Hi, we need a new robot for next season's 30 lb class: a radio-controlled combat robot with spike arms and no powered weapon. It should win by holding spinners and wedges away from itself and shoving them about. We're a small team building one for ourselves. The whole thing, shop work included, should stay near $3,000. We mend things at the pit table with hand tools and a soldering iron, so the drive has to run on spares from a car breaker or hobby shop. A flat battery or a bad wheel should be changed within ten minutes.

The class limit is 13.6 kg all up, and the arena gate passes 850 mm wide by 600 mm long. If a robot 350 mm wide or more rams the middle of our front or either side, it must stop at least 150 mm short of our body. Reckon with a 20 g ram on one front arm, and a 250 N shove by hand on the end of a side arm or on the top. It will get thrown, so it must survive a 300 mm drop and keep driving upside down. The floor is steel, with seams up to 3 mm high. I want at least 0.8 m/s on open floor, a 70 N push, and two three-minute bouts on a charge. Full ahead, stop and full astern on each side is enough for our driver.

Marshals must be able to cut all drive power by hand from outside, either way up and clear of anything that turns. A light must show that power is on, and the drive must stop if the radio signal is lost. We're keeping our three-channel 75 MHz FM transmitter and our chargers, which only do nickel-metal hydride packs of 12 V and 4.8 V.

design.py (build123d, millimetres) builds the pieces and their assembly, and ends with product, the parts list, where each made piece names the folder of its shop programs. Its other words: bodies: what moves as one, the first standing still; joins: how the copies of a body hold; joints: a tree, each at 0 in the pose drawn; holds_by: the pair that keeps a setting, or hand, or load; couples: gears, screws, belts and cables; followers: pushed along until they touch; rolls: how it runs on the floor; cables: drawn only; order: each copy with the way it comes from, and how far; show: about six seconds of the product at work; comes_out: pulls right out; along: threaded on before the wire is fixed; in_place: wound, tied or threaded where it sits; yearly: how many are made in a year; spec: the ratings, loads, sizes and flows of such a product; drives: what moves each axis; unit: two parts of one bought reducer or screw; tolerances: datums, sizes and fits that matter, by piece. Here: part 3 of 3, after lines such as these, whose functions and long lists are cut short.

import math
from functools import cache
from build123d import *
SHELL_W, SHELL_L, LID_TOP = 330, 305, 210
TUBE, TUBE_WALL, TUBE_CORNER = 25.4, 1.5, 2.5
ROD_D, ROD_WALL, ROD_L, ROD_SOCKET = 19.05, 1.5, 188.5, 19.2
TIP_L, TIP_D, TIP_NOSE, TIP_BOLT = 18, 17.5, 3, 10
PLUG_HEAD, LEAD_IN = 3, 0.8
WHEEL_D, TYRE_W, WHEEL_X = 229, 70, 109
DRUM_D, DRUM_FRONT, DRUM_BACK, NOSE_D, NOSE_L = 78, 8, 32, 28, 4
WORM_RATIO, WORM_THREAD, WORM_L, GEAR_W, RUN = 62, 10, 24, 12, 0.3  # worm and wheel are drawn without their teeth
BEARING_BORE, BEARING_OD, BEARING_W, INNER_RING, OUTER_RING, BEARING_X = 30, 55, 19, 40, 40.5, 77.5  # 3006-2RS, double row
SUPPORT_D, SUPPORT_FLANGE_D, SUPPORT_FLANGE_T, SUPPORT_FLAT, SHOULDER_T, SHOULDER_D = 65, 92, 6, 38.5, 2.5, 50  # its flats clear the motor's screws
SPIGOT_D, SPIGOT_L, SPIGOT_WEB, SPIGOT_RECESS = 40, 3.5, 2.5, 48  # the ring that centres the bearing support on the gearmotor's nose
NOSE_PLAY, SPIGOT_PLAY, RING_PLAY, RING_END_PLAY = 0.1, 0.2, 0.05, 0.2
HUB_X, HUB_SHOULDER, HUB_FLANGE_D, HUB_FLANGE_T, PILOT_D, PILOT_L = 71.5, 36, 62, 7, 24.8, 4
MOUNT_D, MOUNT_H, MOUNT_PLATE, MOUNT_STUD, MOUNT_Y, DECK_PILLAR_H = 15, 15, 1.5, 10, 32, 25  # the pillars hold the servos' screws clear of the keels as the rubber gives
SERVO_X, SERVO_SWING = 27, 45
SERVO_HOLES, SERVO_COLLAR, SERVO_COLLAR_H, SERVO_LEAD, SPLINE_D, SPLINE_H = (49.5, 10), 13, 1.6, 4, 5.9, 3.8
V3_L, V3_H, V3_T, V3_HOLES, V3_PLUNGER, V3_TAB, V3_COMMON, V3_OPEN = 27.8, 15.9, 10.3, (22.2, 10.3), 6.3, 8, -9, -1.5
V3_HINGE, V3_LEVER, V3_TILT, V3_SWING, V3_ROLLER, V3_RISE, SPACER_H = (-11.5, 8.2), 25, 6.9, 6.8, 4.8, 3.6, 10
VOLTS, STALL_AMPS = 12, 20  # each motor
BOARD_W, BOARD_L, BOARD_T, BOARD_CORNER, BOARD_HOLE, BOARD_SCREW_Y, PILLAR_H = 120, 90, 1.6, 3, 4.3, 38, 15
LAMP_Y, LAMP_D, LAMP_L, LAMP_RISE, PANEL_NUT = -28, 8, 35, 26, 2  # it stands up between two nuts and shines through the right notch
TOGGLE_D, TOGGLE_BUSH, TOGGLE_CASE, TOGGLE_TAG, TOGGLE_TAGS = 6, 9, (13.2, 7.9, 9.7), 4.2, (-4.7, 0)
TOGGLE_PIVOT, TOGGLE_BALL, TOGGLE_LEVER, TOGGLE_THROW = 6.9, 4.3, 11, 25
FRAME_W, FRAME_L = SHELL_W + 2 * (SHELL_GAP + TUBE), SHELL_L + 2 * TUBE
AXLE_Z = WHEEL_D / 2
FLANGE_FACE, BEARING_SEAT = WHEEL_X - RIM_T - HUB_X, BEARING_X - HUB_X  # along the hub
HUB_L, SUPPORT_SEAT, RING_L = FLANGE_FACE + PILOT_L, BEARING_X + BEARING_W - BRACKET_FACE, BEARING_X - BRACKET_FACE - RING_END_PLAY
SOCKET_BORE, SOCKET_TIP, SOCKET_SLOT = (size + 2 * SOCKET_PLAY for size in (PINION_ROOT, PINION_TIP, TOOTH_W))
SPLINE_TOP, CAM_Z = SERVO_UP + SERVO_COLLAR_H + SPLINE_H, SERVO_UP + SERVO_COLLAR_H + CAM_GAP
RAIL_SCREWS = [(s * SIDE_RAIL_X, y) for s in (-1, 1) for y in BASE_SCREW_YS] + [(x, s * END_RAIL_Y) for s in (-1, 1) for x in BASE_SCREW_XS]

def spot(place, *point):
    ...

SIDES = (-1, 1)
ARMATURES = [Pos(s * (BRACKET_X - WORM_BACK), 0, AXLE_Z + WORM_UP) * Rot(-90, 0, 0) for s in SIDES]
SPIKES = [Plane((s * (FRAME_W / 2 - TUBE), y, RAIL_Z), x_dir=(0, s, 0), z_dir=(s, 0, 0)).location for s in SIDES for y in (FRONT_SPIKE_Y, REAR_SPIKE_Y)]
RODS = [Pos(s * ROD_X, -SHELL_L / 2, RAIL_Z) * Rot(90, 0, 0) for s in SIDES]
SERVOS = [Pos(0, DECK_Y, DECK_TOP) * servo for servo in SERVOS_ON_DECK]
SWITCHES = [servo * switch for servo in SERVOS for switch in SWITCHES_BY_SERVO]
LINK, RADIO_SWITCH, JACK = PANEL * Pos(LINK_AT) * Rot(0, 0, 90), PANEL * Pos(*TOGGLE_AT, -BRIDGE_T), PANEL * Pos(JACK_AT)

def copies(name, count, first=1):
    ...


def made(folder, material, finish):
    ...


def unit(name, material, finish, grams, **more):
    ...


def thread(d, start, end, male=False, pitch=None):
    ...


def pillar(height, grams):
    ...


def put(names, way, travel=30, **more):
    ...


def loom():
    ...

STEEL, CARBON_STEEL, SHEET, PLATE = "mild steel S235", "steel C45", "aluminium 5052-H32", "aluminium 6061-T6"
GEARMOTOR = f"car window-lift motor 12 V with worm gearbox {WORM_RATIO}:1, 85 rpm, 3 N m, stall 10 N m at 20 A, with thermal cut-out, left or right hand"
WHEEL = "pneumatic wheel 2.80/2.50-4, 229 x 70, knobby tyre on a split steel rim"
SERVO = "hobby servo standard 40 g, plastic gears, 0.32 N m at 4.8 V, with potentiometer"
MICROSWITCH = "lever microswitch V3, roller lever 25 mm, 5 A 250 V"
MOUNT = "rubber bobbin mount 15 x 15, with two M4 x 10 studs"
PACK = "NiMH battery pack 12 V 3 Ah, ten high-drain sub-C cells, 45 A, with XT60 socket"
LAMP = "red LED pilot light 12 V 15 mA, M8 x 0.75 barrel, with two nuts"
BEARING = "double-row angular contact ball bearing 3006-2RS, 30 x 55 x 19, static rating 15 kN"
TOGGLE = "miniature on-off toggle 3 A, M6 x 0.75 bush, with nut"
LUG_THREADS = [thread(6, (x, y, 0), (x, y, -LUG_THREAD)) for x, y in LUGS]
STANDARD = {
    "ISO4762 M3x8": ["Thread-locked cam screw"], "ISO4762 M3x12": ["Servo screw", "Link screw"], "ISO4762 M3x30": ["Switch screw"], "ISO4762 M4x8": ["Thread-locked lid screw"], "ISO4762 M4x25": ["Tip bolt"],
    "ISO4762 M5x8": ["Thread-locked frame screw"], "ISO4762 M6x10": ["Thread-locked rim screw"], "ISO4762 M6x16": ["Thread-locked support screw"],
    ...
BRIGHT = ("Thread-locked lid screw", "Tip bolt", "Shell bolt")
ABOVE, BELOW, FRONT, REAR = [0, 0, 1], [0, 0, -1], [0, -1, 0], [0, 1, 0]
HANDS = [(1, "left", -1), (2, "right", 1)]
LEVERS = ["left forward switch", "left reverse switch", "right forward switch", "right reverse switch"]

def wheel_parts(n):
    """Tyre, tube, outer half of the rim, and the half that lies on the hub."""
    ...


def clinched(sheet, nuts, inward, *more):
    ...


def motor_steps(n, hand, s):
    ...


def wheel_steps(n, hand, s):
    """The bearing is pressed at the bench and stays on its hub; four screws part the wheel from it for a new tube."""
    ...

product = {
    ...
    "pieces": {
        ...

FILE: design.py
        "Cross brace": made("cross_brace", PLATE, "aluminium"),
        "Switch plate": made("switch_plate", "PC", "clear"),
        "Cam": made("cam", "acetal (POM)", "white plastic"),
        "Relay board": made("relay_board", "FR4", "green"),
        "Battery tray": made("battery_tray", SHEET, "aluminium"),
        "Battery pad": made("battery_pad", "foam", "dark grey foam"),
        "Bridge": made("bridge", SHEET, "aluminium"),
        "Radio pad": made("radio_pad", "foam", "dark grey foam"),
        "Left gear case": unit(GEARMOTOR, "aluminium A380", "aluminium", 240, threads=LUG_THREADS),
        "Right gear case": unit(GEARMOTOR, "aluminium A380", "aluminium", 240, threads=LUG_THREADS),
        "Left motor can": unit(GEARMOTOR, "steel", "blackened steel", 250),
        "Right motor can": unit(GEARMOTOR, "steel", "blackened steel", 250),
        "Gearmotor pinion": unit(GEARMOTOR, "sintered steel", "steel", 55),
        "Worm wheel": unit(GEARMOTOR, "acetal", "white plastic", 35),
        "Armature": unit(GEARMOTOR, "steel and copper", "copper", 190),
        "Tyre": unit(WHEEL, "rubber", "dark grey rubber", 560),
        "Inner tube": unit(WHEEL, "butyl rubber", "black rubber", 130),
        "Rim half": unit(WHEEL, "steel", "zinc steel", 205),
        "Bearing inner ring": unit(BEARING, "bearing steel 100Cr6", "steel", 60),
        "Bearing outer ring": unit(BEARING, "bearing steel 100Cr6", "steel", 100),
        "Shaft circlip": unit("shaft circlip DIN 471 30 x 1.5, groove 28.6 x 1.6", "spring steel", "blackened spring steel", 3.2),
        "Blind rivet": unit("aluminium blind rivet 4.8 x 10, dome head, grip 4 to 6", "aluminium AlMg3.5", "aluminium", 1.2, set=True),
        "Servo case": unit(SERVO, "pa6, glass-filled", "black plastic", 38.8),
        "Servo spline": unit(SERVO, "brass", "brass", 1.2, threads=[thread(3, (0, 0, SPLINE_TOP), (0, 0, SPLINE_TOP - SPLINE_H - 1))]),
        "Servo horn": unit(SERVO, "pom", "black plastic", 0.4),
        "Microswitch body": unit(MICROSWITCH, "pbt", "black plastic", 6.1),
        "Microswitch lever": unit(MICROSWITCH, "stainless steel 304", "stainless steel", 0.8),
        "Switch spacer": unit("aluminium round spacer M3 x 10, plain, outside 6", "aluminium", "aluminium", 0.5),
        "Mount rubber": unit(MOUNT, "rubber, 55 shore a", "black rubber", 2.4),
        "Mount plate": unit(MOUNT, "zinc steel", "zinc steel", 3, threads=[thread(4, (0, 0, 0), (0, 0, -MOUNT_STUD), True)]),
        "Plate pillar": pillar(DECK_PILLAR_H, 7),
        "Board pillar": pillar(PILLAR_H, 4.2),
        "Power socket": unit("XT60 board connector, 2 poles, 60 A", "pa6", "yellow plastic", 3.5),
        "Power plug": unit("XT60 cable plug, 2 poles, 60 A", "pa6", "yellow plastic", 3.5),
        "Signal socket": unit("JST XH board connector, 4 poles, 3 A", "pa6", "white plastic", 0.5),
        "Signal plug": unit("JST XH cable plug, 4 poles, 3 A", "pa6", "white plastic", 0.5),
        "Main relay": unit("car relay 12 V, one make contact 70 A, coil 0.15 A, 28 x 28 x 25, with board pins", "pbt", "black plastic", 35),
        "Drive battery": unit(PACK, "nickel-metal hydride cells in pvc", "blue plastic", 660),
        "Battery socket": unit(PACK, "pa6", "yellow plastic", 3.5),
        "Battery strap": unit("hook-and-loop strap 16 x 250", "fabric", "black fabric", 4),
        "Fuse holder": unit("ATO blade fuse holder 40 A, screw-down, with 12 AWG leads", "pa6", "black plastic", 18),
        "Fuse": unit("ATO blade fuse 40 A 32 V", "pa6", "orange plastic", 1.5),
        "Link socket": unit("XT60 panel socket, 2 poles, 60 A", "pa6", "black plastic", 6),
        "Power link": unit("removable power link, XT60 shorting plug, 60 A", "pa6", "red plastic", 9),
        "Power lamp": unit(LAMP, "brass, nickel-plated", "red plastic", 6, threads=[thread(LAMP_D, (0, 0, 0), (0, 0, -LAMP_L), True, 0.75)]),
        "Lamp nut": unit(LAMP, "brass, nickel-plated", "nickel", 0.6, threads=[thread(LAMP_D, (0, 0, 0), (0, 0, PANEL_NUT), pitch=0.75)]),
        "Radio switch": unit(TOGGLE, "brass, nickel-plated", "nickel", 3.2, threads=[thread(TOGGLE_D, (0, 0, 0), (0, 0, TOGGLE_BUSH), True, 0.75)]),
        "Radio switch lever": unit(TOGGLE, "brass, nickel-plated", "chrome", 0.8),
        "Grommet": unit("rubber grommet for a 12 mm hole, 12 x 8, 3 mm panel", "rubber", "black rubber", 1, flexible=True),
        "Toggle nut": unit(TOGGLE, "brass, nickel-plated", "nickel", 0.4, threads=[thread(TOGGLE_D, (0, 0, 0), (0, 0, PANEL_NUT), pitch=0.75)]),
        "Aerial": unit("wire whip aerial 75 MHz, on an insulating foot with M4 stud", "steel wire in pvc", "black plastic", 6, threads=[thread(4, (0, 0, 0), (0, 0, -10), True)]),
        "Receiver": unit("radio-control receiver 75 MHz FM, 3 channels, 4.8 V", "abs", "black plastic", 26),
        "Failsafe switch": unit("radio-control failsafe relay switch 4.8 V, contact 5 A, opens on loss of signal", "abs", "grey plastic", 22),
        "Receiver battery": unit("NiMH receiver battery 4.8 V 1.3 Ah, four AA cells, with 3 A resettable fuse", "nickel-metal hydride cells in pvc", "green plastic", 95),
        "Servo plug": unit("servo plug, 3 poles, 2.54 mm", "pa6", "black plastic", 0.4),
        "Cable tie": unit("nylon cable tie, 4.8 wide, 200 long", "pa66", "natural white nylon", 1.5),
        **{name: {"bought": size, **({"finish": "zinc steel"} if name in BRIGHT else {})} for size, names in STANDARD.items() for name in names},
    },
    "bodies": {
        "chassis": ["Base plate-1"],  # with the switch plate, which gives a little on its rubber mounts
        **{f"{hand} wheel": [*wheel_parts(n), f"Hub-{n}", f"Gearmotor pinion-{n}", f"Worm wheel-{n}", f"Bearing inner ring-{n}", f"Shaft circlip-{n}", *copies("Thread-locked rim screw", 4, 4 * n - 3),
                             *copies("Rim bolt", 3, 3 * n - 2), *copies("Rim nut", 3, 3 * n - 2)] for n, hand, s in HANDS},
        **{f"{hand} armature": [f"Armature-{n}"] for n, hand, s in HANDS},
        **{f"{hand} cam": [f"Servo spline-{n}", f"Servo horn-{n}", f"Cam-{n}", f"Thread-locked cam screw-{n}"] for n, hand, s in HANDS},
        **{name: [lever] for name, lever in zip(LEVERS, copies("Microswitch lever", 4))},
        "radio switch": ["Radio switch lever-1"],
        "power link": ["Power link-1"],
    },
    "joins": [
        *[[f"{end} rail-1", f"{hand} rail-1", "weld"] for end in ("Front", "Rear") for hand in ("Left", "Right")],  # MIG, as are the other welds
        *[join for n, hand, s in HANDS for join in (
            [f"Side spike-{2 * n - 1}", f"{hand.title()} rail-1", "weld"], [f"Side spike-{2 * n}", f"{hand.title()} rail-1", "weld"],
            [f"Front rod-{n}", "Front rail-1", "weld"], [f"Rod plug-{n}", f"Front rod-{n}", "weld"],
            [f"Corner brace-{2 * n - 1}", "Front rail-1", "weld"], [f"Corner brace-{2 * n - 1}", f"Front rod-{n}", "weld"],
            [f"Corner brace-{2 * n}", f"{hand.title()} rail-1", "weld"], [f"Corner brace-{2 * n}", f"Side spike-{2 * n}", "weld"],
            [f"Spike brace-{n}", f"{hand.title()} rail-1", "weld"], [f"Spike brace-{n}", f"Side spike-{2 * n - 1}", "weld"],
            [f"Bearing outer ring-{n}", f"Bearing support-{n}", "press"], [f"Bearing inner ring-{n}", f"Hub-{n}", "press"],
            [f"Shaft circlip-{n}", f"Hub-{n}", "snap"],
        )],
        *[[nut, "Base plate-1", "press"] for nut in copies("Frame clinch nut", len(RAIL_SCREWS)) + copies("Base clinch nut", 6)],
        *[[nut, wall, "press"] for nut, wall in zip(copies("Lid clinch nut", 14), ["End wall-1"] * 5 + ["Rear wall-1"] * 5 + ["Side wall-1"] * 2 + ["Side wall-2"] * 2)],
        *[[nut, f"Motor bracket-{k // 2 + 1}", "press"] for k, nut in enumerate(copies("Bridge clinch nut", 4))],
        *[[nut, f"Motor bracket-{k // 3 + 1}", "press"] for k, nut in enumerate(copies("Support clinch nut", 6))],
        *[[socket, "Relay board-1", "solder"] for socket in copies("Power socket", 3) + copies("Signal socket", 3) + ["Main relay-1"]],
        # Plugs and fuse are pushed in by hand and held by their sprung contacts, not by a tight housing
        *[[plug, socket, "press"] for plug, socket in zip(copies("Power plug", 4), [*copies("Power socket", 3), "Battery socket-1"])],
        *[[plug, socket, "press"] for plug, socket in zip(copies("Signal plug", 3), copies("Signal socket", 3))],
        *[[plug, "Receiver-1", "press"] for plug in copies("Servo plug", 4)],
        ["Fuse-1", "Fuse holder-1", "press"],
        *[[grommet, "Bridge-1", "snap"] for grommet in copies("Grommet", 2)],
        *[[strap, held, "tie"] for strap in copies("Battery strap", 2) for held in ("Drive battery-1", "Battery tray-1")],  # closed by hook and loop
        ["Cable tie-1", "Receiver battery-1", "tie"], ["Cable tie-2", "Receiver-1", "tie"], ["Cable tie-2", "Failsafe switch-1", "tie"],
        *[[tie, "Bridge-1", "tie"] for tie in copies("Cable tie", 2)],
        ["Radio pad-1", "Bridge-1", "glue"], ["Battery pad-1", "Battery tray-1", "glue"],  # self-adhesive foam
    ],
    "joints": [
        *[{"name": f"{hand} wheel", "type": "hinge", "on": "chassis", "moves": f"{hand} wheel", "at": [s * WHEEL_X, 0, AXLE_Z], "axis": [1, 0, 0]} for n, hand, s in HANDS],
        *[{"name": f"{hand} armature", "type": "hinge", "on": "chassis", "moves": f"{hand} armature", "at": list(ARMATURES[n - 1].position), "axis": REAR} for n, hand, s in HANDS],
        *[{"name": f"{hand} servo", "type": "hinge", "on": "chassis", "moves": f"{hand} cam", "at": list(spot(SERVOS[n - 1], 0, 0, CAM_Z)), "axis": ABOVE, "range": [-SERVO_SWING, SERVO_SWING]} for n, hand, s in HANDS],
        *[{"name": name, "type": "hinge", "on": "chassis", "moves": name, "at": list(spot(switch, *V3_HINGE, V3_T / 2)), "axis": list(-switch.z_axis.direction), "range": [0, V3_SWING]} for name, switch in zip(LEVERS, SWITCHES)],
        {"name": "radio switch", "type": "hinge", "on": "chassis", "moves": "radio switch", "at": list(spot(RADIO_SWITCH, 0, 0, TOGGLE_PIVOT)), "axis": BELOW, "range": [0, TOGGLE_THROW],
         "holds_by": ["Radio switch lever-1", "Radio switch-1"]},  # by the over-centre spring inside
        {"name": "power link", "type": "slide", "on": "chassis", "moves": "power link", "at": list(LINK.position), "axis": REAR, "range": [0, 45], "comes_out": True,
         "holds_by": ["Power link-1", "Link socket-1"]},  # by the XT60's sprung pins
    ],
    "couples": [{"follows": f"{hand} armature", "drive": f"{hand} wheel", "ratio": s * WORM_RATIO, "between": [f"Armature-{n}", f"Worm wheel-{n}"], "unit": True} for n, hand, s in HANDS],
    "followers": [{"joint": name, "between": [f"Microswitch lever-{k + 1}", f"Cam-{k // 2 + 1}"], "toward": -1} for k, name in enumerate(LEVERS)],
    "drives": [  # speeds without load; at its rated torque a wheel turns at 60 rpm
        *[{"joint": f"{hand} wheel", "by": [f"{hand.title()} motor can-1", f"Armature-{n}"], "rated": 3, "peak": 10, "speed": 510} for n, hand, s in HANDS],
        *[{"joint": f"{hand} servo", "by": [f"Servo case-{n}", f"Servo spline-{n}"], "rated": 0.1, "peak": 0.32, "speed": 250} for n, hand, s in HANDS],  # at 4.8 V
    ],
    "rolls": {"along": FRONT, "wheels": [[f"{hand} wheel", f"Tyre-{n}"] for n, hand, s in HANDS]},
    # Drive rail: NiMH pack, 12 V, 40 A at stall -> 40 A fuse -> removable link, which cuts all drive power -> relay board J1 (12 AWG) -> main relay K5 -> K1 to K4.
    #   The link stands in the rear wall's finger well, clear of the wheels, and is pulled by hand with the robot either way up.
    #   Left motor: relays K1 and K2, plug J2. Right motor: relays K3 and K4, plug J3. Each 20 A at stall (14 AWG); at rest the relays short it.
    #   Forward: K1 and K3 put plus on the blue leads, which reach the left motor's +x terminal and the right motor's -x terminal.
    # Coil rail: 12 V, 0.35 A, from the board's 1 A fuse ahead of K5 -> failsafe contact (J6) -> coil of K5, and microswitches (J4 left, J5 right) -> coils of K1 to K4. Both lamps hang on J6.
    # Radio rail: receiver pack, 4.8 V, 2 A at most -> radio switch -> receiver -> left servo, right servo and failsafe, by three-core leads.
    #   Its second lead, behind its own 3 A fuse, goes to the charging socket in the well. The drive pack is unplugged and changed with the shell lifted.
    "cables": loom(),  # leads go in with the parts that they join, and their ties and tag sleeves are left out
    "order": [
        {"put": ["Base plate-1"]},
        put(copies("Frame clinch nut", len(RAIL_SCREWS)) + copies("Base clinch nut", 6), BELOW),
        put(copies("Skid", 4), BELOW), put(copies("Skid screw", 4), BELOW), put(copies("Skid nut", 4), ABOVE),
        *[clinched(f"Motor bracket-{n}", copies("Bridge clinch nut", 2, 2 * n - 1), [-s, 0, 0], put(copies("Support clinch nut", 3, 3 * n - 2), [-s, 0, 0])) for n, hand, s in HANDS],
        put("@Motor bracket-1", ABOVE), put("@Motor bracket-2", ABOVE),
        put(copies("Bracket bolt", 8), BELOW), put(copies("Bracket nut", 8), ABOVE),
        put(copies("Board pillar", 4), ABOVE), put(copies("Thread-locked pillar screw", 4), BELOW),
        {"group": "relay board", "steps": [{"put": ["Relay board-1"]}, put(copies("Power socket", 3) + copies("Signal socket", 3) + ["Main relay-1"], ABOVE)]},
        {"put": ["@relay board"], "path": [[0, 0, 5], [0, -120, 0]]}, put(copies("Thread-locked board screw", 4), ABOVE),
        put(copies("Power plug", 3) + copies("Signal plug", 3), ABOVE),
        *[step for hand in HANDS for step in motor_steps(*hand)],
        *[{"put": [brace], "path": [[0, 0, 6], [0, 140 * end, 0]]} for brace, end in zip(copies("Cross brace", 2), SIDES)],  # the brackets' nuts are tightened last, when these have set their distance
        *[put(copies("Thread-locked cross screw", 4, 4 * n - 3), [s, 0, 0]) for n, hand, s in HANDS],
        {"group": "switch plate", "steps": [
            {"put": ["Switch plate-1"]},
            *[put([f"Servo case-{n}", f"Servo spline-{n}", f"Servo horn-{n}"], ABOVE, 40) for n in (1, 2)],
            put(copies("Servo washer", 8), ABOVE), put(copies("Servo screw", 8), ABOVE), put(copies("Servo nut", 8), BELOW),
            *[put([f"Mount rubber-{n}", f"Mount plate-{n}", f"Mount plate-{n + 4}"], BELOW) for n in range(1, 5)],
            put(copies("Plate pillar", 4), BELOW), put(copies("Mount nut", 4), ABOVE),
            put(copies("Cam", 2), ABOVE), put(copies("Thread-locked cam screw", 2), ABOVE), put(copies("Switch spacer", 8), ABOVE),
            *[put([f"Microswitch body-{n}", f"Microswitch lever-{n}"], ABOVE) for n in range(1, 5)],
            put(copies("Switch screw", 8), ABOVE, 40), put(copies("Switch nut", 8), BELOW),  # each switch is set to trip at two thirds of the cam's lift
        ]},
        {"put": ["@switch plate"], "path": [[0, 0, 9], [0, 130, 0]]}, put(copies("Thread-locked mount screw", 4), BELOW),
        put("Fuse holder-1", ABOVE), put(copies("Thread-locked holder screw", 2), ABOVE), put("Fuse-1", ABOVE),
        put("Battery tray-1", ABOVE), put(copies("Thread-locked tray screw", 4), ABOVE), put("Battery pad-1", ABOVE),
        {"group": "bridge", "steps": [
            {"put": ["Bridge-1"]}, put(copies("Grommet", 2), ABOVE),  # a grommet is folded to go in
            put("Link socket-1", REAR), put(copies("Link screw", 2), REAR), put(copies("Link nut", 2), FRONT),
            {"group": "lamp", "steps": [{"put": ["Power lamp-1"]}, put("Lamp nut-1", BELOW)]},
            put("@lamp", ABOVE), put("Lamp nut-2", BELOW), put("Aerial-1", ABOVE), put("Aerial nut-1", BELOW),
            put("Charging socket-1", REAR), put("Charging socket nut-1", FRONT),
            put("Power lamp-2", REAR, 45), put("Lamp nut-3", FRONT, 45),
            {"put": ["Radio switch-1", "Radio switch lever-1"], "path": [[0, -TOGGLE_BUSH - 0.2, 0], [1.5, 0, 0], [0, -30, 0]]}, put("Toggle nut-1", REAR),
            put("Radio pad-1", ABOVE), put(["Receiver battery-1", "Receiver-1", "Failsafe switch-1"], ABOVE),
            {"put": copies("Cable tie", 2), "in_place": "tied"}, put(copies("Servo plug", 4), REAR),
        ]},
        put("@bridge", ABOVE, 90), put(copies("Thread-locked bridge screw", 4), ABOVE),
        {"group": "frame", "steps": [
            {"put": ["Front rail-1"]}, put("Left rail-1", [-1, 0, 0]), put("Right rail-1", [1, 0, 0]), put("Rear rail-1", REAR),
            put(copies("Front rod", 2), FRONT, 40), put(copies("Rod plug", 2), FRONT),
            *[put(copies("Side spike", 2, 2 * n - 1), [s, 0, 0], 40) for n, hand, s in HANDS],
            *[step for n, hand, s in HANDS for step in (put(f"Corner brace-{2 * n - 1}", FRONT, 200), put([f"Corner brace-{2 * n}", f"Spike brace-{n}"], [s, 0, 0], 200))],
            *[put(copies("Spike tip", 2, 2 * n - 1), [s, 0, 0]) for n, hand, s in HANDS],
            put(copies("Tip bolt", 4), ABOVE), put(copies("Tip nut", 4), BELOW),
        ]},
        put("@frame", ABOVE, 310), put(copies("Thread-locked frame screw", len(RAIL_SCREWS)), ABOVE), put(copies("Crush sleeve", 4), ABOVE),
        # Between bouts four nuts free the shell with its lid, which lays packs and fuse open; three screws more free a wheel with its bearing.
        *[step for hand in HANDS for step in wheel_steps(*hand)],
        put(["Drive battery-1", "Battery socket-1"], ABOVE, 220), {"put": copies("Battery strap", 2), "in_place": "threaded"}, put("Power plug-4", ABOVE),
        {"group": "shell", "steps": [
            clinched("End wall-1", copies("Lid clinch nut", 5), REAR), clinched("Rear wall-1", copies("Lid clinch nut", 5, 6), FRONT),
            *[clinched(f"Side wall-{n}", copies("Lid clinch nut", 2, 9 + 2 * n), [-s, 0, 0]) for n, hand, s in HANDS],
            {"put": ["@End wall-1"]}, put("@Side wall-1", [-1, 0, 0]), put("@Side wall-2", [1, 0, 0]), put("@Rear wall-1", REAR),
            *[put(copies("Blind rivet", 6, 6 * n - 5), [s, 0, 0]) for n, hand, s in HANDS],
            {"group": "lid", "steps": [
                {"put": ["Lid-1"]}, put(copies("Lid angle", 2), BELOW), put(copies("Blind rivet", 8, 13), ABOVE),
                put(copies("Lid skid", 4), ABOVE), put(copies("Skid screw", 4, 5), ABOVE), put(copies("Skid nut", 4, 5), BELOW),
            ]},
            put("@lid", ABOVE), put(copies("Thread-locked lid screw", 14), ABOVE),
        ]},
        put("@shell", ABOVE, 310), put(copies("Shell bolt", 4), BELOW, 45), put(copies("Shell nut", 4), ABOVE), put("Power link-1", REAR, 45),
    ],
    "show": [
        {"move": {"left servo": SERVO_SWING, "right servo": SERVO_SWING}, "seconds": 0.4},
        {"move": {"roll": 720}, "seconds": 1.4},
        {"move": {"left servo": -SERVO_SWING, "right servo": -SERVO_SWING}, "seconds": 0.5},
        {"move": {"roll": -200}, "seconds": 1.6},
        {"move": {"left servo": SERVO_SWING, "right servo": SERVO_SWING}, "seconds": 0.5},
        {"move": {"roll": 520}, "seconds": 1.2},
        {"move": {"left servo": 0, "right servo": 0}, "seconds": 0.4},
    ],

    "tolerances": {
        "Hub": {"general": "ISO 2768-mK", "datums": [[HUB_SHOULDER / 2 - 1, 0, BEARING_SEAT + BEARING_W], [BEARING_BORE / 2, 0, BEARING_SEAT + BEARING_W / 2]],
                "features": [{"at": [BEARING_BORE / 2, 0, BEARING_SEAT + BEARING_W / 2], "size": [0, 0.015], "ra": 0.8},  # k6 begins at 0.002
                             {"at": [0, 0, FLANGE_FACE - HUB_FLANGE_T], "d": SOCKET_BORE, "size": "H12", "position": 0.1}]},
        "Bearing support": {"general": "ISO 2768-mK", "datums": [[0, SUPPORT_D / 2, 0], [BEARING_OD / 2, 0, SUPPORT_SEAT / 2]],
                            "features": [{"at": [BEARING_OD / 2, 0, SUPPORT_SEAT / 2], "size": [-0.021, 0.009], "ra": 1.6}]},  # K7
        "Spigot ring": {"general": "ISO 2768-mK", "datums": [[(SPIGOT_D + BEARING_OD) / 4, 0, 0], [(BEARING_OD - RING_PLAY) / 2, 0, RING_L / 2]],
                        "features": [{"at": [(BEARING_OD - RING_PLAY) / 2, 0, RING_L / 2], "size": "h7"}, {"at": [(NOSE_D + NOSE_PLAY) / 2, 0, 0], "size": "H8", "position": 0.03}]},
    },
    "spec": {
        "grams": 13200,
        "size": [FRAME_W + 2 * (ROD_L + TIP_L - TUBE), FRAME_L + ROD_L + PLUG_HEAD - TUBE, None],
        # A blow of 20 g on one rod; a hand's full force on a spike and on the lid; a stalled motor; a landing on one tyre; a wheel's own mass in a side blow of 20 g.
        "loads": [
            {"on": "Front rod-1", "newtons": 2500, "way": REAR, "at": list(spot(RODS[0], 0, 0, ROD_L))},
            {"on": "Side spike-2", "newtons": 250, "way": ABOVE, "at": list(spot(SPIKES[1], 0, 0, ROD_L))},
            {"on": "Lid-1", "newtons": 250, "way": BELOW, "at": [0, 0, LID_TOP]},
            {"joint": "left wheel", "newton_metres": 10},
            {"on": "Hub-2", "newtons": 800, "way": ABOVE, "at": [WHEEL_X, 0, AXLE_Z]},
            {"on": "Hub-2", "newtons": 330, "way": [-1, 0, 0], "at": [WHEEL_X, 0, AXLE_Z]},
        ],
        "drop_mm": 300, "g2_per_hz": 0.04,
        "volts": VOLTS, "watts": 150, "run_hours": 0.1,  # two three-minute bouts on a charge
    },
}
